Our customers are plumbers, refrigeration engineers and instrument fitters, who bend small tube on site.
We need a hand-held lever tube bender for 1/2 inch tube, to sell as our own trade tool.

1. It bends annealed copper, aluminium, steel and stainless tube of 12.7 mm outside diameter, with walls of 0.9 to 1.24 mm. The centreline radius is 38.1 +/- 0.5 mm, as on our customers' drawings.
2. It makes any bend from 0 to 180 degrees, measured after springback, and can be read at every 15 degrees. A fitter who has marked the tube must see where to put the mark for a 45 or a 90 degree bend, and for a 90 measured from the other end.
3. The heaviest stainless tube takes no more than 250 N at the middle of the grip.
4. Nothing yields under a 300 N pull at the middle of either grip.
5. The tube goes in from the side, since its far end is often already connected. The open tool stays as it is put while the fitter loads it, and the tube stays on its mark as the bend starts.
6. Bends come out without kinks, and the tool leaves no dent that would stop a compression fitting from sealing.
7. It goes into a 520 mm tool box with its handles together, and weighs no more than 2.8 kg.
8. It lives in damp vans and on building sites, and gets an oily rag now and then.
9. We expect to sell 3,000 a year. It is a mid-priced tool: cost matters, but not at the expense of a long life.
10. We have a general machine shop with welding, presses, heat treatment and assembly. Outside we buy turned parts, plastics, castings, springs, sheet metal, forgings, extrusions, plating, painting and standard fasteners.

**Design reasoning**

**What the stainless tube asks of a hand**

The heaviest tube sets the loads. Its plastic section modulus is (12.7³ - 10.22³)/6 = 163 mm³. At a mean flow stress of 350 MPa it bends at 57 N m. If something slides along the tube I allow 30% for friction, which makes 74 N m. At 250 N the lever must then be at least 296 mm long.

Springback is about M·R/(E·I) = 57,000 x 38.1/(193,000 x 741), or 1.5%. That is close to 3 degrees on a full bend, so the tool must travel past 180.

I lay the tool out as a grooved wheel on a fixed handle, with a second lever that carries a grooved shoe round it on a link. A roller instead of the shoe would save the friction and need only 57/0.382 = 149 N. But it bears on one short patch of thin copper, and it has no straight edge for the fitter's marks. The 90 degree mark belongs one bend radius, 38.1 mm, ahead of the zero. So I take the shoe, with a groove that is straight for 44.5 mm, though its friction proves too dear below.

The lever's arm about the wheel's axis is 382 mm, which gives 74/0.382 = 194 N. With 342 mm it would be 216 N, and the grips would start a bend some 590 mm apart instead of 650. But stainless that hardens more needs the length, as the list below shows, and the box takes hardly any more.

**Getting the handles past each other**

In one plane, the fixed handle would have to lie outside the lever's 180 degree sweep. The grips would then start opposite each other, about 780 mm apart. I put the handles in different planes instead. The fixed handle leaves the wheel's back, turns round behind the link and splays back 4.5 degrees. The grips pass at a reading of about 114 degrees with some 47 mm between them.

The price is a twist. The hands pull in planes 76 mm apart, so at 194 N the tool tries to roll with about 15 N m.

**Closing the groove round the tube**

The wheel's groove has a 6.4 mm radius, and its walls run on parallel for 1.4 mm past the tube's centre, so the tube can't spread sideways. The shoe wraps 126 degrees of the other side and clears the rim by 1.5 mm. Wheel and shoe are both 19 mm thick and run on the link's front face, which puts both grooves in one plane.

The pivots are 1/2 inch shoulder screws, tightened on their shoulders in the link. Wave washers under their heads fill a 1.4 mm gap, between 1.2 flat and 2.5 free. They take up end play and give drag, so the open lever can stay up without a catch. An 8 mm spring pin in the shoe's back meets the link's flank when the shoe is tangent. With no tube in place a full pull puts 300 x 370/17 = 6.5 kN on it, against some 21 kN in single shear.

**Holding the tail without crushing it**

A fixed loop would be simplest, but the tube would have to be threaded through it. I use a hook that swings out under the wheel's flat edge. Its middle is 18.5 mm below the wheel's axis, so a full pull of 300 N x 0.382 m = 114.6 N m loads it with 114.6/0.0185 = 6.2 kN. Further down the force would drop, but each bend would need a longer straight tail.

A flat finger would put that force on a line along a thin tube. The finger therefore has a saddle of the groove's own radius, 30 degrees each way. It stands 0.3 mm inside the tube's true line, so that saddle, wheel and shoe pinch the tube as the zeros meet. For loading, the wheel's groove is relieved below zero and the tail leans in 10 degrees, clear of the finger's lip. The hook's pivot is 1 mm behind the tube's line, so the pull draws the hook shut.

**Wheel and handle: one piece or two**

A one-piece forging would leave the whole groove to be cut from solid, next to an offset handle. I split them. The wheel is investment cast with its groove and socket in place, and the handle is drop forged.

The joint must carry 300 N x 0.401 m = 120 N m. Two M6 screws 20 mm apart, in 6.6 mm holes, could let the grip rock by about 12 mm each way. A 20 x 14 mm tenon, pressed in 0.04 mm tight, has no play. Its torsion is about 120,000/890 = 135 MPa, and one countersunk M6 only keeps it home.

The steel pieces that we make are all 42CrMo4, which can be bought cast, forged, as bar and as plate, and takes a quench and temper. The fixed handle's most stressed place is the short bridge behind the link, about 18 x 10.6 mm. It sees 300 N x 0.42 m = 126 N m as torsion, or some 265 MPa, against about 430 in shear for this steel at 28 to 32 HRC.

**Making 3,000 a year**

Both handles are drawn down and drop forged, with 5 degrees of draft and one parting plane each. The shoe's groove is an undercut to the dies, so it is milled. Ticks and numbers are engraved 0.3 mm deep in the finished front faces. Wheel and fixed handle are heat treated before their fitting faces are cut, so the press fit holds. The shoe handle is hardened after cutting, and its bore is reamed to 12.75 mm to leave room for movement.

The link is sawn from flat bar that comes quenched and tempered. The hook is laser cut from plate, then faced, milled and hardened. One TPE grip, injection moulded, fits both handles. Screws, washers and stop pin are standard. The steel pieces that we make are blackened, which hardly changes a fit.

The wheel is pressed onto the handle's tenon and its screw tightened. The link slides in behind the wheel and takes the first washer and pivot screw. Then come the hook with its washer and screw, the shoe handle with its stop pin already driven, and the second washer and pivot screw. The grips go on last. Every screw gets a thread locker that a key can undo.

**Against the brief**

- Tube and radius: met. The groove's root at 31.3 mm plus half the tube gives 37.65 mm. Springback opens that to 37.65 x 1.015 = 38.2 mm in stainless, or 37.65 x 1.022 = 38.5 mm if it hardens to 500 MPa. A root at 31.7 mm would give 38.05 mm, which opens to 38.62 mm, just past the limit.
- Angles and marks: met. There are 13 ticks from 0 to 180, and four on the shoe at 0, 15.8, 21.7 and 38.1 mm for zero, 45, reverse and 90. The shoe's four would look alike, so 0, 45, R and 90 are cut beside them, about 3 mm high, and the degrees beside the wheel's long ticks. The link goes on to 248 degrees. There is no angle stop, so the fitter must add the springback.
- Hand force: missed. I get 194 N with an oiled shoe. A dry shoe may well pass 250 N, and if the stainless hardens to a mean of 500 MPa the sum comes to 81.5 x 1.3/0.382 = 277 N. Handles 40 mm shorter would make that 310 N, and the box has no room for the 424 mm arm that would bring it to 250 N. This is the design's weakest point. The shoe must bear on the tube through grooved rollers instead of sliding. That brings even that tube to 81.5/0.382 = 213 N and leaves 37 N for the friction in rollers and pivots; the rollers' size and number have to be worked out, and tested for that force and on thin copper, which they may dent. The model below has no rollers yet, and it can't be released without them.
- Strength at 300 N: missed where the stop pin lands on the link beside its cross hole. There 6.5 kN on 6 mm of line contact gives some 3,100 MPa and dents the link, so the stop needs a broad, flat face instead. To be tested at the tenon's flanks and at the pivot screws' threads, which rely on the shoulders staying tight; met by calculation elsewhere. The hook sees about 325 MPa, the pivot screws' shoulders 300 and the hook's hardened screw 515, mostly in bending. 42CrMo4 at 28 to 32 HRC yields at about 745, and the screws are no softer. The handle's bridge is given above.
- Side loading: met. The hook opens 199 degrees.
- Staying open: to be tested. The lever's weight turns it with about 1.6 N m, and I estimate 1.8 to 2.7 N m of drag with the pivots' wave washers pressed down by 1.1 mm. A 1.6 mm gap would press them by only 0.9 mm and give 1.5 to 2.2 N m, which the lever could use up. Stretched out from the link, the lever also loads the wheel's pivot with some 2.3 N m wherever the link isn't on its stop. The drag may fall short there, so that pivot needs a stronger spring, still to be worked out. The margin is still thin, so the test must take the longest shoulders that come.
- Tube staying on its mark: to be tested. It rests on the 0.3 mm pinch.
- Kinks and dents: to be tested, above all thin copper in the saddle and under the rollers.
- Length: met, about 505 mm from hook to grip with the handles together and the shoe closed, or about 515 mm as drawn, with the shoe lifted by 10 degrees. Lifted by 23 degrees it takes about 530 mm, so the shoe must be closed to go into the box.
- Mass: met, about 2.6 kg. That is some 320 cm³ of steel at 7.85 g/cm³, plus 0.1 kg of grips.
- Damp: to be tested. Blackening protects only while it is oiled.
- Volume: the routes suit 3,000 a year.
- Long life: not shown. The hook's screw sees 515 x 74/114.6 = 333 MPa at each of the heaviest bends, so its fatigue has to be worked out, and the wear of groove and pivots tested.
- Cost: not costed. Prices for the castings, forgings and grips must be asked for before release.

design.py (build123d, millimetres) builds the pieces and their assembly, and ends with product, the parts list, where each made piece names the folder of its shop programs. Its other words: bodies: what moves as one, the first standing still; joins: how the copies of a body hold; joints: a tree, each at 0 in the pose drawn; holds_by: the pair that keeps a setting, or hand, or load; lifted: off the floor for this move; stops: copies that meet at the end of a range; order: each copy with the way it comes from, and how far; show: about six seconds of the product at work; yearly: how many are made in a year; spec: the ratings, loads, sizes and flows of such a product.

FILE: design.py
"""Lever tube bender for 1/2 inch tube, 1 1/2 inch bend radius, 0 to 180 degrees."""
from math import cos, pi, radians, sin, tan

from build123d import *


# Tube and grooves: for 1/2 inch OD tube. The grooves' middle plane is y = 0.
TUBE_D, BEND_R, GROOVE_R = 12.7, 37.7, 6.4  # drawn in, since springback opens the bend
DRAWN_R = 38.1  # the finished bend, for the fitter's marks
THICK = 19  # of wheel and shoe
FACE = THICK / 2
TICK_W, TICK_DEEP = 1, 0.3
LETTER_W, LETTER_H, LETTER_PITCH, STROKE_W = 1.5, 2.6, 2.6, 0.5  # numbers beside the ticks
WHEEL_NUMBERS_IN, SHOE_NUMBERS_IN = 8.4, 6  # their middles, from the rim and from the shoe's edge
LETTERS = {  # each is one line of straight strokes, in a box from -1 to 1
    "0": [(-1, -1), (1, -1), (1, 1), (-1, 1), (-1, -1)],
    "1": [(0, -1), (0, 1)],
    "3": [(-1, 1), (1, 1), (-0.2, 0.1), (1, 0.1), (1, -1), (-1, -1)],
    "4": [(0.4, -1), (0.4, 1), (-1, -0.4), (1, -0.4)],
    "5": [(1, 1), (-1, 1), (-1, 0.1), (1, 0.1), (1, -1), (-1, -1)],
    "8": [(-1, 0), (1, 0), (1, 1), (-1, 1), (-1, -1), (1, -1), (1, 0)],
    "9": [(-1, -1), (1, -1), (1, 1), (-1, 1), (-1, 0), (1, 0)],
    "R": [(-1, -1), (-1, 1), (1, 1), (1, 0), (-1, 0), (1, -1)],
}
DRAFT = 5  # of the forgings
TAP_ROOM = 3  # drilled below a blind thread

# ASME B18.3 shoulder screws: 1/2 x 5/8 with 3/8-16 thread, 5/16 x 3/4 with 1/4-20 thread; their undercuts are left out
INCH = 25.4
PIVOT = dict(head_d=19, head_h=8, key=INCH / 4, d=12.63, length=INCH * 5 / 8, thread=INCH * 3 / 8, pitch=INCH / 16, thread_l=INCH * 5 / 8)
HOOK_SCREW = dict(head_d=11.1, head_h=5.6, key=INCH * 5 / 32, d=7.87, length=INCH * 3 / 4, thread=INCH / 4, pitch=INCH / 20, thread_l=INCH * 7 / 16)
PIVOT_BORE = 12.7
SHOE_BORE, HOOK_BORE = 12.75, 8  # reamed before hardening, with room for the quench

# DIN 137 B wave washers under the screws' heads; gap is their height once the shoulder is tight
PIVOT_WASHER = dict(bore=13, outside=24, thick=1.2, gap=1.4)
HOOK_WASHER = dict(bore=8.4, outside=15, thick=0.8, gap=1.15)  # 1.5 high when free
SEAT, SPOT_D = PIVOT["length"] - PIVOT_WASHER["gap"] - FACE, 24.6  # their seats on wheel and shoe

# Forming wheel
WHEEL_R, FLAT, WHEEL_CHAMFER = 39.1, 14.5, 0.5
RELIEF = 7  # degrees that the rim runs on past 0 and 180
RELIEF_DROP, RELIEF_LEAN, RELIEF_R = 4, 10, 6.7  # below 0 and 180 the groove widens and leans in, for loading and springback
RECESS_R, RECESS_DEEP, RECESS_RIM, RECESS_FILLET = 28, 4.2, 2, 2
WHEEL_TICKS, TICK_STEP, LONG_TICK, SHORT_TICK = 13, 15, 5.5, 4.5
TAIL_X, TAIL_DROP, TAIL_R = 0, 35.5, 4  # the tail takes the fixed handle
TENON_X, TENON_W, TENON_H, TENON_R, TENON_L = -14.6, 20, 14, 3.5, 12  # the tenon is pressed in and carries the torque
TENON_TIGHT, TENON_LEAD, SOCKET_DEEP = 0.04, 0.8, 12.5
BOLT = dict(head_d=13.44, key=4, thread=6, pitch=1, length=16)  # ISO 10642 M6 x 16 keeps the tenon home
BOLT_HOLE, BOLT_SUNK, BOLT_TAPPED, BOLT_TAP_DRILL = 6.6, 0.2, 12, 5
BOLT_SINK_R = BOLT["head_d"] / 2 + BOLT_SUNK

# Fixed handle: a bar that turns round behind the link and back to the wheel's tail
HANDLE_DROP, BAR_H, BAR_T, BAR_EDGE_R = 21.5, 18, 11, 2.5
BAR_START, SPLAY, BAR_L = (-41, 42.5), 4.5, 336  # splayed back, so that the hands pass each other
BRIDGE_W, BRIDGE_LEAN, ELBOW_R, INSIDE_R = 11, 2, 9, 3
FOOT_END, FOOT_T, FOOT_R, FOOT_STOCK = -1, 13, 4, 1.5
NECK_L, NECK_RATIO, COLLAR_L, TANG_D = 33, 0.68, 3, 16
TANG_L = 115  # inside the grip
BARBS, BARB_PITCH, BARB_R, BARB_H = 3, 20, 3, 0.6  # rings on the tang that keep the grip on

# Link
LINK_L, LINK_W, LINK_T, LINK_CHAMFER = 69.6, 22, 16, 0.5
CROSS_DROP, CROSS_DEPTH = 19.5, 5.5  # cross hole: from the outer pivot, from the front face
CROSS_D, CROSS_SINK_D = 5, 6.5

# Shoe handle, about its pivot; the groove runs along x
SHOE_EDGE, EDGE_STOCK, BOSS_R = 29, 1, 12
TOE_R, HEEL_X, HEEL_R = 5, 49.5, 7
BACK_SLOPE, CHEEK_SLOPE = 19, 10
SEAT_RUN_OUT = 150  # the washer's seat opens through the cheek at this angle, so that no feather edge is left
LEAD_X, LEAD_R, LEAD_ANGLE = 44.5, 20, 30  # the groove eases off at the heel, so that it can't scrape the tube
SHOE_TICKS = (0, DRAWN_R * tan(radians(22.5)), DRAWN_R * (radians(90) - 1), DRAWN_R)  # zero, 45, reverse, 90
SHOE_MARKS = ("0", "45", "R", "90")
SHOE_TICK_L = 3.5
LEVER_ANGLE, LEVER_RISE = 10, 1.5
LEVER_L, LEVER_H, LEVER_T, LEVER_EDGE_R = 277, 20, 11.5, 4
THROAT_R, WEB_DROP, WEB_INSET, BLEND_R = 9, 19.5, 0.3, 3
PANEL_FROM, PANEL_TO, PANEL_W = 58, 264, 10.5  # sunken in both faces
PANEL_DEEP, PANEL_R, PANEL_DRAFT = 1.2, 3.5, 15
PIN_D, PIN_L, PIN_WALL, PIN_SLOT = 8, 20, 1.5, 0.5  # ISO 8752 spring pin, 8.5 across when free, sprung into a drilled hole
PIN_DEEP, PIN_SINK_D = 13, 9
PIN_AT = ((LINK_W + PIN_D) / 2, -17)  # it meets the link's flank when the shoe is square

# Hook
HOOK_T, HOOK_EYE_R, HOOK_EDGE_R = 8, 8, 1
HOOK_AT = (13, 1)  # just behind the tube's line, so that the tube draws the hook shut
HOOK_SUNK = HOOK_SCREW["length"] - HOOK_T - HOOK_WASHER["gap"]  # the shoulder stands in a close seat and carries the load
HOOK_SEAT_D, HOOK_TAPPED, HOOK_TAP_DRILL = 7.9, 24, 5.1
SADDLE_WRAP = 30  # the finger cradles the tube so many degrees each way
SADDLE_LIP = 4  # its lip passes a tube that lies in the wheel's relief; a straight ramp leads up to it
PINCH = 0.3  # takes up all play, so that saddle, wheel and shoe grip the tube as the zeros meet
SADDLE_X = PINCH - BEND_R
FINGER_IN, FINGER_OUT, FINGER_TIP, FINGER_R = -44.1, -55.5, 14.5, 4
HOOK_FRONT, HOOK_BACK_R, HOOK_THROAT_R = -27, 15, 3.5
HORN, HORN_R, HORN_ROOT, HORN_SWEEP = (1, -35.5), 1.5, -8, 20  # for the thumb
HOOK_BELLY, HOOK_HEEL = (16, -23), (24, HOOK_AT[1] + HOOK_EYE_R)

# Grip
GRIP_L, GRIP_BORE, GRIP_R, GRIP_END_R = 120, 14.6, 14, 4
CUFF_L, CUFF_R, BARREL_AT = 11, 12.2, 56
WAIST_AT, WAIST_R, FLARE_AT, FLARE_R = 97, 12.8, 105, 20
RINGS, RING_PITCH, RING_R, RINGS_AT = 4, 2.4, 0.4, (6, 111.5)
FLUTES, FLUTE_R, FLUTE_DEEP = 12, 6, 1.1
MOUTH_D, MOUTH_DEEP = 20, 0.8
VENT_D = 3  # lets the air out as the grip goes on

LINK_ANGLE, SHOE_LIFT = 121, 9.8
LINK_MIN, LINK_MAX, SHOE_MAX, HOOK_MAX = -2, 248, 221.2, 199

# Rating: annealed stainless tube with a 1.24 wall, the shoe oiled
RATED_NM = 74
HOOK_N = 1000 * RATED_NM / (FLAT + HOOK_T / 2)
HAND_N = 300  # a full pull; the rated bend takes about 195

BAR = Pos(*BAR_START) * Rot(Z=SPLAY)
LEVER = Rot(Z=LEVER_ANGLE) * Pos(Y=LEVER_RISE)


def rounded(corners):
    """A polygon through (x, y, corner radius)."""
    with BuildSketch() as outline:
        Polygon(*[c[:2] for c in corners], align=None)
        for x, y, radius in corners:
            if radius:
                fillet(outline.vertices().sort_by_distance((x, y, 0))[0], radius)
    return outline.sketch


def on_wheel(radius, angle):
    """The point at that reading of the wheel's scale."""
    return Vector(-radius * cos(radians(angle)), radius * sin(radians(angle)))


def strokes(text):
    """The corners of each stroke of a number or letter, with its middle at the origin."""
    for place, letter in enumerate(text):
        middle = (place - (len(text) - 1) / 2) * LETTER_PITCH
        line = [Vector(middle + x * LETTER_W / 2, y * LETTER_H / 2) for x, y in LETTERS[letter]]
        for start, end in zip(line, line[1:]):
            side = (end - start).normalized().cross(Vector(0, 0, STROKE_W / 2))
            yield start + side, end + side, end - side, start - side


def flank_x(drop):
    """Half the wheel's width, that far below its axis."""
    return (WHEEL_R - drop * sin(radians(RELIEF))) / cos(radians(RELIEF))


def wheel_blank(stock=0):
    """The wheel as cast, with that stock on its faces, round its groove and in its socket."""
    with BuildPart() as blank:
        with BuildSketch() as outline:
            with BuildLine():
                rim = ThreePointArc(*[on_wheel(WHEEL_R, a) for a in (180 + RELIEF, 90, -RELIEF)])
                Polyline(rim @ 1, (-flank_x(TAIL_DROP), -TAIL_DROP), (TAIL_X, -TAIL_DROP), (TAIL_X, -FLAT), (flank_x(FLAT), -FLAT), rim @ 0)
            make_face()
            fillet(outline.vertices().group_by(Axis.Y)[0], TAIL_R)
            fillet(outline.vertices().sort_by_distance((TAIL_X, -FLAT, 0))[0], RECESS_FILLET)
        extrude(amount=FACE + stock, both=True)
        chamfer(blank.edges().filter_by(Plane.XY), WHEEL_CHAMFER + stock)
        floor = FACE - RECESS_DEEP
        with BuildSketch(Plane.XY.offset(floor)) as recess:
            Circle(RECESS_R)
            split(bisect_by=Plane.XZ, keep=Keep.BOTTOM)
            Rectangle(2 * RECESS_R, FLAT - RECESS_RIM, align=(Align.CENTER, Align.MAX))
            fillet(recess.vertices().group_by(Axis.Y)[0], INSIDE_R)
        extrude(amount=THICK, mode=Mode.SUBTRACT)
        fillet(blank.edges().filter_by_position(Axis.Z, floor - 0.1, floor + 0.1), RECESS_FILLET)
        # U-groove round the wheel, and its relief at each end
        with BuildLine() as path:
            bend = ThreePointArc(*[on_wheel(BEND_R, a) for a in (0, 90, 180)])
            for end in (0, 1):
                Line(bend @ end, bend @ end - (0, RELIEF_DROP))
        with BuildSketch(Plane.XZ.offset(RELIEF_DROP)), Locations((-BEND_R - GROOVE_R / 2, 0)):
            SlotCenterToCenter(GROOVE_R, 2 * (GROOVE_R - stock))
        sweep(path=path.line, mode=Mode.SUBTRACT)
        for side in (-1, 1):
            with BuildSketch(Plane.XZ.offset(RELIEF_DROP)), Locations((side * (BEND_R + GROOVE_R / 2), 0)):
                SlotCenterToCenter(GROOVE_R, 2 * RELIEF_R)
            extrude(amount=TAIL_DROP, dir=on_wheel(1, side * RELIEF_LEAN - 90), mode=Mode.SUBTRACT)
        # Socket for the fixed handle
        with BuildSketch(Plane.XY.offset(SOCKET_DEEP - FACE)), Locations((TENON_X, -HANDLE_DROP)):
            RectangleRounded(TENON_W - 2 * stock, TENON_H - 2 * stock, TENON_R - stock)
        extrude(amount=-THICK, mode=Mode.SUBTRACT)
        mouth, *_, bottom = blank.edges(Select.LAST).group_by(Axis.Z)
        chamfer(mouth, TENON_LEAD)
        if stock:
            fillet(bottom, TENON_LEAD)
    return blank.part


def make_wheel():
    with BuildPart() as wheel:
        add(wheel_blank())
        with Locations((0, 0, FACE)):
            CounterBoreHole(PIVOT_BORE / 2, SPOT_D / 2, FACE - SEAT)
        with BuildSketch(Plane.XY.offset(FACE)):
            for i in range(WHEEL_TICKS):
                with PolarLocations(WHEEL_R, 1, i * TICK_STEP):
                    SlotOverall(2 * (SHORT_TICK if i % 3 else LONG_TICK), TICK_W)
            for angle in range(0, 181, 3 * TICK_STEP):
                with Locations(Pos(on_wheel(WHEEL_R - WHEEL_NUMBERS_IN, angle)) * Rot(Z=90 - angle)):
                    for stroke in strokes(str(angle)):
                        Polygon(*stroke, align=None)
        extrude(amount=-TICK_DEEP, mode=Mode.SUBTRACT)
        with Locations((TENON_X, -HANDLE_DROP, FACE)):
            CounterSinkHole(BOLT_HOLE / 2, BOLT_SINK_R, counter_sink_angle=90)
        # Seat and thread of the hook screw
        with Locations(Plane.XZ.offset(FLAT) * Pos(HOOK_AT[0], -HOOK_AT[1])):
            CounterBoreHole(HOOK_SCREW["thread"] / 2, HOOK_SEAT_D / 2, HOOK_SUNK, HOOK_TAPPED)
            Hole(HOOK_TAP_DRILL / 2, HOOK_TAPPED + TAP_ROOM)
    return wheel.part


def handle_end(section):
    """The neck and the round tang that carry a bar on from its end face."""
    axis = Plane(section.center(), z_dir=(0, 0, 1), x_dir=section.normal_at())
    small = section.scale(NECK_RATIO)
    small = Pos(axis.origin + axis.x_dir * NECK_L - small.center()) * small
    tip = NECK_L + TANG_L
    with BuildSketch() as half:
        add(rounded([(NECK_L - 2 * COLLAR_L, 0, 0), (tip, 0, 0), (tip - COLLAR_L, TANG_D / 2, BAR_EDGE_R), (NECK_L - COLLAR_L, TANG_D / 2, BAR_EDGE_R)]))
        with Locations((NECK_L + TANG_L / 2, TANG_D / 2 + BARB_H - BARB_R)), GridLocations(BARB_PITCH, 0, BARBS, 1):
            Circle(BARB_R)
    with BuildPart() as end:
        loft([section, small], ruled=True)
        revolve(axis * half.sketch, Axis(axis.origin, axis.x_dir))
    return end.part


def on_bar(along, across):
    return tuple((BAR * Pos(along, across)).position)[:2]


def on_lever(along, across):
    return tuple((LEVER * Pos(along, across)).position)[:2]


def fixed_handle_forging():
    """Parted at z = 0, with stock on the foot for its tenon."""
    front, back, left = FACE - TENON_L - FOOT_STOCK, FACE + FOOT_T, BAR_START[0] + BRIDGE_LEAN
    outline = rounded([(left, front, FOOT_R), (FOOT_END, front, FOOT_R), (FOOT_END, back, FOOT_R), (left + BRIDGE_W - BRIDGE_LEAN / 2, back, INSIDE_R),
                       (*on_bar(BRIDGE_W, -BAR_T / 2), INSIDE_R), (*on_bar(BAR_L + NECK_L, -BAR_T / 2), 0),
                       (*on_bar(BAR_L + NECK_L, BAR_T / 2), 0), (*on_bar(0, BAR_T / 2), ELBOW_R)])
    with BuildPart() as forging:
        extrude(outline, BAR_H / 2, taper=DRAFT)
        fillet(forging.edges().group_by(Axis.Z)[-1].sort_by(Axis.X)[:-1], BAR_EDGE_R)
        split(bisect_by=Plane(BAR * Plane.YZ.offset(BAR_L).location), keep=Keep.BOTTOM)
        mirror(about=Plane.XY)
        add(handle_end(forging.faces().sort_by(Axis.X)[-1]))
    return forging.part


def make_fixed_handle():
    with BuildPart() as handle:
        add(fixed_handle_forging())
        # Seat, tenon and thread for the wheel
        with BuildSketch(Plane.XZ.offset(-FACE)), Locations((TENON_X, 0)):
            Rectangle(3 * TENON_W, 2 * BAR_H)
            RectangleRounded(TENON_W + TENON_TIGHT, TENON_H + TENON_TIGHT, TENON_R + TENON_TIGHT / 2, mode=Mode.SUBTRACT)
        extrude(amount=TENON_L + FOOT_STOCK, mode=Mode.SUBTRACT)
        end = Plane.XZ.offset(TENON_L - FACE)
        split(bisect_by=end, keep=Keep.BOTTOM)
        chamfer(handle.faces().sort_by(Axis.Y)[0].edges(), TENON_LEAD)
        with Locations(end * Pos(TENON_X, 0)):
            Hole(BOLT["thread"] / 2, BOLT_TAPPED)
            Hole(BOLT_TAP_DRILL / 2, BOLT_TAPPED + TAP_ROOM)
        # Bevel on which the link lands flat at the end of its swing
        with BuildSketch(Plane.XZ.offset(-FACE)), Locations((0, HANDLE_DROP)):
            Rectangle(LINK_L, LINK_W, rotation=-LINK_MAX)
        extrude(amount=-LINK_T, mode=Mode.SUBTRACT)
    return handle.part


def shoe_handle_forging(stock=0):
    """Parted at z = 0, with that stock on the shoe's faces; its grooved edge has stock of its own."""
    edge = -SHOE_EDGE - EDGE_STOCK - FACE * tan(radians(DRAFT))
    under = on_lever(0, -LEVER_H / 2)
    web_x = HEEL_X - WEB_INSET
    throat = (web_x, under[1] + (web_x - under[0]) * tan(radians(LEVER_ANGLE)))
    lever = rounded([(*on_lever(0, LEVER_H / 2), 0), (0, -WEB_DROP, 0), (web_x, -WEB_DROP, 0), (*throat, THROAT_R),
                     (*on_lever(LEVER_L + NECK_L, -LEVER_H / 2), 0), (*on_lever(LEVER_L + NECK_L, LEVER_H / 2), 0)])
    with BuildPart() as shoe:
        with BuildSketch() as outline:
            with BuildLine():
                boss = CenterArc((0, 0), BOSS_R, 90 - BACK_SLOPE, 90 + BACK_SLOPE + CHEEK_SLOPE)
                back, cheek = boss @ 0, boss @ 1
                Polyline(cheek, (cheek.X + (cheek.Y - edge) * tan(radians(CHEEK_SLOPE)), edge), (HEEL_X, edge),
                         (HEEL_X, back.Y - (HEEL_X - back.X) * tan(radians(BACK_SLOPE))), back)
            make_face()
            fillet(outline.vertices().group_by(Axis.Y)[0].sort_by(Axis.X)[0], TOE_R)
            fillet(outline.vertices().group_by(Axis.X)[-1], HEEL_R)
        extrude(amount=FACE + stock, taper=DRAFT)
        if stock:
            fillet(shoe.edges().group_by(Axis.Z)[-1], stock)
    with BuildPart() as forging:
        extrude(lever, LEVER_T / 2, taper=DRAFT)
        top = forging.edges().group_by(Axis.Z)[-1]
        fillet(top.sort_by(SortBy.LENGTH)[-2:], LEVER_EDGE_R)
        split(bisect_by=Plane(LEVER * Plane.YZ.offset(LEVER_L).location), keep=Keep.BOTTOM)
        with BuildSketch(Plane.XY.offset(LEVER_T / 2)), Locations(LEVER * Pos((PANEL_FROM + PANEL_TO) / 2, 0)):
            RectangleRounded(PANEL_TO - PANEL_FROM, PANEL_W, PANEL_R)
        extrude(amount=-PANEL_DEEP, taper=PANEL_DRAFT, mode=Mode.SUBTRACT)
        add(shoe.part)
        fillet(forging.edges().sort_by_distance((HEEL_X / 2, BOSS_R / 3, LEVER_T / 2))[0], BLEND_R)
        mirror(about=Plane.XY)
        add(handle_end(forging.faces().sort_by(Axis.X)[-1]))
    return forging.part


def make_shoe_handle():
    with BuildPart() as handle:
        add(shoe_handle_forging())
        split(bisect_by=Plane.XZ.offset(SHOE_EDGE), keep=Keep.BOTTOM)
        # Behind the zero tick the groove curves round the pivot, so that the toe swings past the tube
        with BuildLine() as path:
            toe = CenterArc((0, 0), LINK_L - BEND_R, -90 - LEAD_ANGLE, LEAD_ANGLE)
            straight = Line(toe @ 1, (LEAD_X, BEND_R - LINK_L))
            JernArc(straight @ 1, straight % 1, LEAD_R, LEAD_ANGLE)
        with BuildSketch(Plane(toe @ 0, x_dir=toe @ 0, z_dir=toe % 0)):
            Circle(GROOVE_R)
        sweep(path=path.line, mode=Mode.SUBTRACT)
        with Locations((0, 0, FACE)):
            CounterBoreHole(SHOE_BORE / 2, SPOT_D / 2, FACE - SEAT)
        with BuildSketch(Plane.XY.offset(SEAT)):
            Rectangle(BOSS_R, SPOT_D / 2, rotation=SEAT_RUN_OUT, align=Align.MIN)
        extrude(amount=FACE, mode=Mode.SUBTRACT)
        with BuildSketch(Plane.XY.offset(FACE)):
            for x, mark in zip(SHOE_TICKS, SHOE_MARKS):
                with Locations((x, -SHOE_EDGE)):
                    SlotOverall(2 * SHOE_TICK_L, TICK_W, rotation=90)
                with Locations((x, SHOE_NUMBERS_IN - SHOE_EDGE)):
                    for stroke in strokes(mark):
                        Polygon(*stroke, align=None)
        extrude(amount=-TICK_DEEP, mode=Mode.SUBTRACT)
        with Locations(Pos(*PIN_AT, -FACE) * Rot(X=180)):
            CounterSinkHole(PIN_D / 2, PIN_SINK_D / 2, PIN_DEEP, 90)
    return handle.part


def make_link():
    with BuildPart() as link:
        with BuildSketch():
            SlotCenterPoint((LINK_L / 2, 0), (LINK_L, 0), LINK_W)
        extrude(amount=-LINK_T)
        chamfer(link.edges().filter_by(Plane.XY), LINK_CHAMFER)
        with Locations((0, 0), (LINK_L, 0)):
            Hole(PIVOT["thread"] / 2)
        with Locations(Pos(LINK_L - CROSS_DROP, LINK_W / 2, -CROSS_DEPTH) * Rot(X=-90)):
            CounterSinkHole(CROSS_D / 2, CROSS_SINK_D / 2, counter_sink_angle=90)
    return link.part

def hook_outline(stock=0):
    """Seen from above, shut, about the wheel's axis, with that stock on the face that holds the tube."""
    (x, y), slope = HOOK_AT, tan(radians(SADDLE_WRAP))
    vee = SADDLE_X + stock - GROOVE_R / cos(radians(SADDLE_WRAP))
    return rounded([(FINGER_IN + stock, FINGER_TIP, FINGER_R / 2), (FINGER_OUT, FINGER_TIP, FINGER_R), (FINGER_OUT, HOOK_FRONT, HOOK_BACK_R),
                    (HORN_ROOT, HOOK_FRONT, HORN_SWEEP), (*HORN, HORN_R), (*HOOK_BELLY, HORN_SWEEP), (*HOOK_HEEL, HOOK_EYE_R),
                    (x - HOOK_EYE_R, y + HOOK_EYE_R, HOOK_EYE_R), (x - HOOK_EYE_R, -FACE, FINGER_R), (vee + FACE * slope, -FACE, HOOK_THROAT_R),
                    (vee, 0, GROOVE_R), (vee + SADDLE_LIP * slope, SADDLE_LIP, FINGER_R / 2)])


def make_hook():
    with BuildPart() as hook:
        extrude(hook_outline(), HOOK_T)
        fillet(hook.edges().filter_by(Plane.XY), HOOK_EDGE_R)
        with Locations(HOOK_AT):
            Hole(HOOK_BORE / 2)
    return hook.part


def make_grip():
    with BuildPart() as grip:
        with BuildSketch() as half:
            with BuildLine():
                barrel = ThreePointArc((CUFF_L, CUFF_R), (BARREL_AT, GRIP_R), (WAIST_AT, WAIST_R))
                Polyline(barrel @ 1, (FLARE_AT, GRIP_R), (GRIP_L, GRIP_R), (GRIP_L, VENT_D / 2), (TANG_L, VENT_D / 2), (TANG_L, GRIP_BORE / 2),
                         (MOUTH_DEEP, GRIP_BORE / 2), (MOUTH_DEEP, MOUTH_D / 2), (0, MOUTH_D / 2), (0, CUFF_R), barrel @ 0)
            make_face()
            fillet(half.vertices().filter_by_position(Axis.X, WAIST_AT - 1, FLARE_AT + 1), FLARE_R)
            fillet(half.vertices().sort_by_distance((GRIP_L, GRIP_R, 0))[0], GRIP_END_R)
            fillet(half.vertices().sort_by_distance((0, CUFF_R, 0))[0], MOUTH_DEEP)
            with Locations(*zip(RINGS_AT, (CUFF_R, GRIP_R))), GridLocations(RING_PITCH, 0, RINGS, 1):
                Circle(RING_R, mode=Mode.SUBTRACT)
        revolve(axis=Axis.X)
        with BuildSketch(Plane.YZ.offset(CUFF_L)), PolarLocations(GRIP_R - FLUTE_DEEP + FLUTE_R, FLUTES, 180 / FLUTES):
            Circle(FLUTE_R)
        extrude(amount=WAIST_AT - CUFF_L, mode=Mode.SUBTRACT)
    return grip.part


def shoulder_screw(head_d, head_h, key, d, length, thread, pitch, thread_l):
    """Its head stands on z = 0; d and length are the shoulder's."""
    down = (Align.CENTER, Align.CENTER, Align.MAX)
    with BuildPart() as screw:
        with BuildSketch():
            Circle(head_d / 2)
        extrude(amount=head_h)
        fillet(screw.edges().sort_by(Axis.Z)[-1], head_h / 8)
        with BuildSketch(Plane.XY.offset(head_h)):
            RegularPolygon(key / 2, 6, major_radius=False, rotation=30)
        extrude(amount=-0.6 * head_h, mode=Mode.SUBTRACT)
        Cylinder(thread / 2, length + thread_l, align=down)
        Cylinder(d / 2, length, align=down)
    return screw.part


def make_pivot_screw():
    return shoulder_screw(**PIVOT)


def make_hook_screw():
    return shoulder_screw(**HOOK_SCREW)


def make_wheel_screw():
    head, shank = BOLT["head_d"] / 2, BOLT["thread"] / 2
    with BuildPart() as screw:
        with BuildSketch(Plane.XZ):
            Polygon((0, 0), (0, -BOLT["length"]), (shank, -BOLT["length"]), (shank, shank - head), (head, 0), align=None)
        revolve(axis=Axis.Z)
        with BuildSketch():
            RegularPolygon(BOLT["key"] / 2, 6, major_radius=False)
        extrude(amount=-0.6 * BOLT["key"], mode=Mode.SUBTRACT)
    return screw.part

def wave_washer(bore, outside, thick, gap):
    """As fitted: two troughs lie on z = 0, and two crests bear on the screw's head."""
    step = (bore + outside) / 16
    wave = [(k * step, (gap - thick) * (1 + cos(k * pi / 4)) / 2) for k in range(-8, 9)]
    with BuildPart() as washer:
        with BuildSketch(Plane.XZ):
            with BuildLine():
                under, over = Spline(*wave), Spline(*[(x, z + thick) for x, z in wave])
                Line(under @ 0, over @ 0)
                Line(under @ 1, over @ 1)
            make_face()
        extrude(amount=outside, both=True)
        Cylinder(outside / 2, 4 * gap, mode=Mode.INTERSECT)
        Hole(bore / 2)
    return washer.part


def make_pivot_wave_washer():
    return wave_washer(**PIVOT_WASHER)


def make_hook_wave_washer():
    return wave_washer(**HOOK_WASHER)


def make_stop_pin():
    with BuildPart() as pin:
        Cylinder(PIN_D / 2, PIN_L, align=(Align.CENTER, Align.CENTER, Align.MIN))
        chamfer(pin.edges().filter_by(GeomType.CIRCLE), PIN_WALL / 3)
        with BuildSketch():
            Circle(PIN_D / 2 - PIN_WALL)
            Rectangle(PIN_D, PIN_SLOT, align=(Align.MIN, Align.CENTER))
        extrude(amount=PIN_L, mode=Mode.SUBTRACT)
    return pin.part


def thread_of(screw):
    return [{"male": True, "d": screw["thread"], "pitch": screw["pitch"], "from": [0, 0, -screw["length"]], "to": [0, 0, -screw["length"] - screw["thread_l"]]}]


AT_WHEEL = Pos(Z=TAIL_DROP) * Rot(X=90)
AT_HANDLE = Pos(Z=TAIL_DROP - HANDLE_DROP)
AT_LINK = AT_WHEEL * Rot(Z=180 - LINK_ANGLE) * Pos(Z=-FACE)
AT_PIVOT = AT_WHEEL * Pos(on_wheel(LINK_L, LINK_ANGLE))
AT_SHOE = AT_PIVOT * Rot(Z=90 - LINK_ANGLE + SHOE_LIFT)
AT_HOOK = Pos(Z=TAIL_DROP - FLAT - HOOK_T)
AT_HOOK_SCREW = AT_HOOK * Pos(*HOOK_AT, -HOOK_WASHER["gap"])

if __name__ == "__main__":
    grip, pivot_screw, pivot_washer = make_grip(), make_pivot_screw(), make_pivot_wave_washer()
    assembly = Compound(children=[
        AT_WHEEL * make_wheel(),  # Forming wheel-1
        AT_HANDLE * make_fixed_handle(),  # Fixed handle-1
        AT_WHEEL * Pos(TENON_X, -HANDLE_DROP, FACE - BOLT_SUNK) * make_wheel_screw(),  # Wheel screw-1
        AT_LINK * make_link(),  # Link-1
        AT_SHOE * make_shoe_handle(),  # Shoe handle-1
        AT_SHOE * Pos(*PIN_AT, PIN_DEEP - PIN_L - FACE) * make_stop_pin(),  # Stop pin-1
        *[at * Pos(Z=PIVOT["length"] - FACE) * pivot_screw for at in (AT_WHEEL, AT_PIVOT)],  # Pivot screw
        *[at * Pos(Z=SEAT) * pivot_washer for at in (AT_WHEEL, AT_PIVOT)],  # Pivot wave washer
        AT_HOOK * make_hook(),  # Hook-1
        AT_HOOK * Pos(*HOOK_AT) * Rot(X=180) * make_hook_wave_washer(),  # Hook wave washer-1
        AT_HOOK_SCREW * Rot(X=180) * make_hook_screw(),  # Hook screw-1
        AT_HANDLE * BAR * Pos(BAR_L + NECK_L, 0) * grip,  # Grip-1
        AT_SHOE * LEVER * Pos(LEVER_L + NECK_L, 0) * grip,  # Grip-2
    ])

STEEL, BLACK = "alloy steel 42CrMo4", "blackened steel"
FRONT, BEHIND, ABOVE, BELOW = [0, -1, 0], [0, 1, 0], [0, 0, 1], [0, 0, -1]
product = {
    "name": "Lever tube bender, 1/2 inch",
    "yearly": 3000,
    "pieces": {
        "Forming wheel": {"folder": "wheel", "material": STEEL, "finish": BLACK},
        "Fixed handle": {"folder": "fixed_handle", "material": STEEL, "finish": BLACK},
        "Shoe handle": {"folder": "shoe_handle", "material": STEEL, "finish": BLACK},
        "Link": {"folder": "link", "material": STEEL, "finish": BLACK},
        "Hook": {"folder": "hook", "material": STEEL, "finish": BLACK},
        "Grip": {"folder": "grip", "material": "TPE", "finish": "black plastic"},
        "Pivot screw": {"bought": "socket shoulder screw ASME B18.3 1/2 x 5/8", "material": STEEL, "finish": "#6f5835 steel", "threads": thread_of(PIVOT)},
        "Pivot wave washer": {"bought": "wave spring washer DIN 137 B 12, 13 x 24 x 1.2, free height 2.5", "material": "spring steel", "finish": "#85592a steel"},
        "Hook screw": {"bought": "socket shoulder screw ASME B18.3 5/16 x 3/4", "material": STEEL, "finish": BLACK, "threads": thread_of(HOOK_SCREW)},
        "Hook wave washer": {"bought": "wave spring washer DIN 137 B 8, 8.4 x 15 x 0.8, free height 1.5", "material": "spring steel", "finish": BLACK},
        "Wheel screw": {"bought": "ISO10642 M6x16"},
        "Stop pin": {"bought": "slotted spring pin ISO 8752 8 x 20, free diameter 8.5", "material": "spring steel", "finish": BLACK},
    },
    "bodies": {
        "frame": ["Forming wheel-1", "Fixed handle-1"],
        "link": ["Link-1", "Pivot screw-1", "Pivot screw-2", "Pivot wave washer-1", "Pivot wave washer-2"],
        "shoe": ["Shoe handle-1", "Stop pin-1", "Grip-2"],
        "hook": ["Hook-1"],
    },
    "joins": [
        ["Fixed handle-1", "Forming wheel-1", "press"], ["Stop pin-1", "Shoe handle-1", "press"],
        ["Grip-1", "Fixed handle-1", "press"], ["Grip-2", "Shoe handle-1", "press"],
        ["Pivot screw-1", "Link-1", "glue"], ["Pivot screw-2", "Link-1", "glue"],
        ["Hook screw-1", "Forming wheel-1", "glue"], ["Wheel screw-1", "Fixed handle-1", "glue"],
    ],
    "joints": [
        {"name": "bend", "type": "hinge", "on": "frame", "moves": "link", "at": AT_WHEEL.position, "axis": BEHIND,
         "range": [LINK_MIN - LINK_ANGLE, LINK_MAX - LINK_ANGLE], "holds_by": ["Pivot wave washer-1", "Forming wheel-1"], "lifted": True},
        {"name": "shoe", "type": "hinge", "on": "link", "moves": "shoe", "at": AT_PIVOT.position, "axis": BEHIND,
         "range": [SHOE_LIFT - SHOE_MAX, SHOE_LIFT], "holds_by": ["Pivot wave washer-2", "Shoe handle-1"], "lifted": True},
        {"name": "hook", "type": "hinge", "on": "frame", "moves": "hook", "at": AT_HOOK_SCREW.position, "axis": [0, 0, 1],
         "range": [0, HOOK_MAX], "holds_by": ["Hook wave washer-1", "Hook-1"]},
    ],
    "stops": [
        {"joint": "bend", "at": LINK_MIN - LINK_ANGLE, "between": ["Link-1", "Fixed handle-1"]},
        {"joint": "bend", "at": LINK_MAX - LINK_ANGLE, "between": ["Link-1", "Fixed handle-1"]},
        {"joint": "shoe", "at": SHOE_LIFT, "between": ["Stop pin-1", "Link-1"]},
        {"joint": "shoe", "at": SHOE_LIFT - SHOE_MAX, "between": ["Shoe handle-1", "Forming wheel-1"]},
        {"joint": "hook", "at": HOOK_MAX, "between": ["Hook-1", "Fixed handle-1"]},
        {"joint": "hook", "at": 0, "between": ["Hook-1", "Forming wheel-1"]},
    ],
    "order": [
        {"put": ["Fixed handle-1"]},
        {"put": ["Forming wheel-1"], "from": FRONT, "travel": 30},
        {"put": ["Wheel screw-1"], "from": FRONT, "travel": 30},
        {"put": ["Link-1"], "from": ABOVE, "travel": 60},
        {"put": ["Pivot wave washer-1"], "from": FRONT, "travel": 20},
        {"put": ["Pivot screw-1"], "from": FRONT, "travel": 45},
        {"put": ["Hook-1"], "from": BELOW, "travel": 30},
        {"put": ["Hook wave washer-1"], "from": BELOW, "travel": 20},
        {"put": ["Hook screw-1"], "from": BELOW, "travel": 45},
        {"group": "shoe", "steps": [{"put": ["Shoe handle-1"]}, {"put": ["Stop pin-1"], "from": BEHIND, "travel": 20}]},
        {"put": ["@shoe"], "from": FRONT, "travel": 45},
        {"put": ["Pivot wave washer-2"], "from": FRONT, "travel": 20},
        {"put": ["Pivot screw-2"], "from": FRONT, "travel": 45},
        {"put": ["Grip-1"], "from": BAR.x_axis.direction, "travel": GRIP_L},
        {"put": ["Grip-2"], "from": (AT_SHOE * LEVER).x_axis.direction, "travel": GRIP_L},
    ],
    "show": [
        {"move": {"bend": -LINK_ANGLE, "shoe": SHOE_LIFT - 78, "hook": 55}, "seconds": 1.5},
        {"move": {"hook": 0}, "seconds": 0.7},
        {"move": {"shoe": SHOE_LIFT}, "seconds": 0.8},
        {"move": {"bend": 180 - LINK_ANGLE}, "seconds": 2.5},
        {"move": {"bend": 0, "shoe": 0}, "seconds": 1},
    ],
    "spec": {
        "work": [{"drive": "bend", "by": "arm", "out": "bend", "travel": 185, "newtons": 1000 * RATED_NM}],  # the output is the tube, which turns with the link
        "loads": [{"joint": "bend", "newton_metres": RATED_NM},
                  {"joint": "shoe", "newtons": HAND_N},
                  {"on": "Grip-1", "newtons": HAND_N, "way": [0, 0, 1]},
                  {"on": "Hook-1", "newtons": HOOK_N, "way": [-1, 0, 0], "at": (AT_HOOK * Pos(SADDLE_X - GROOVE_R, 0, HOOK_T / 2)).position}],
    },
}
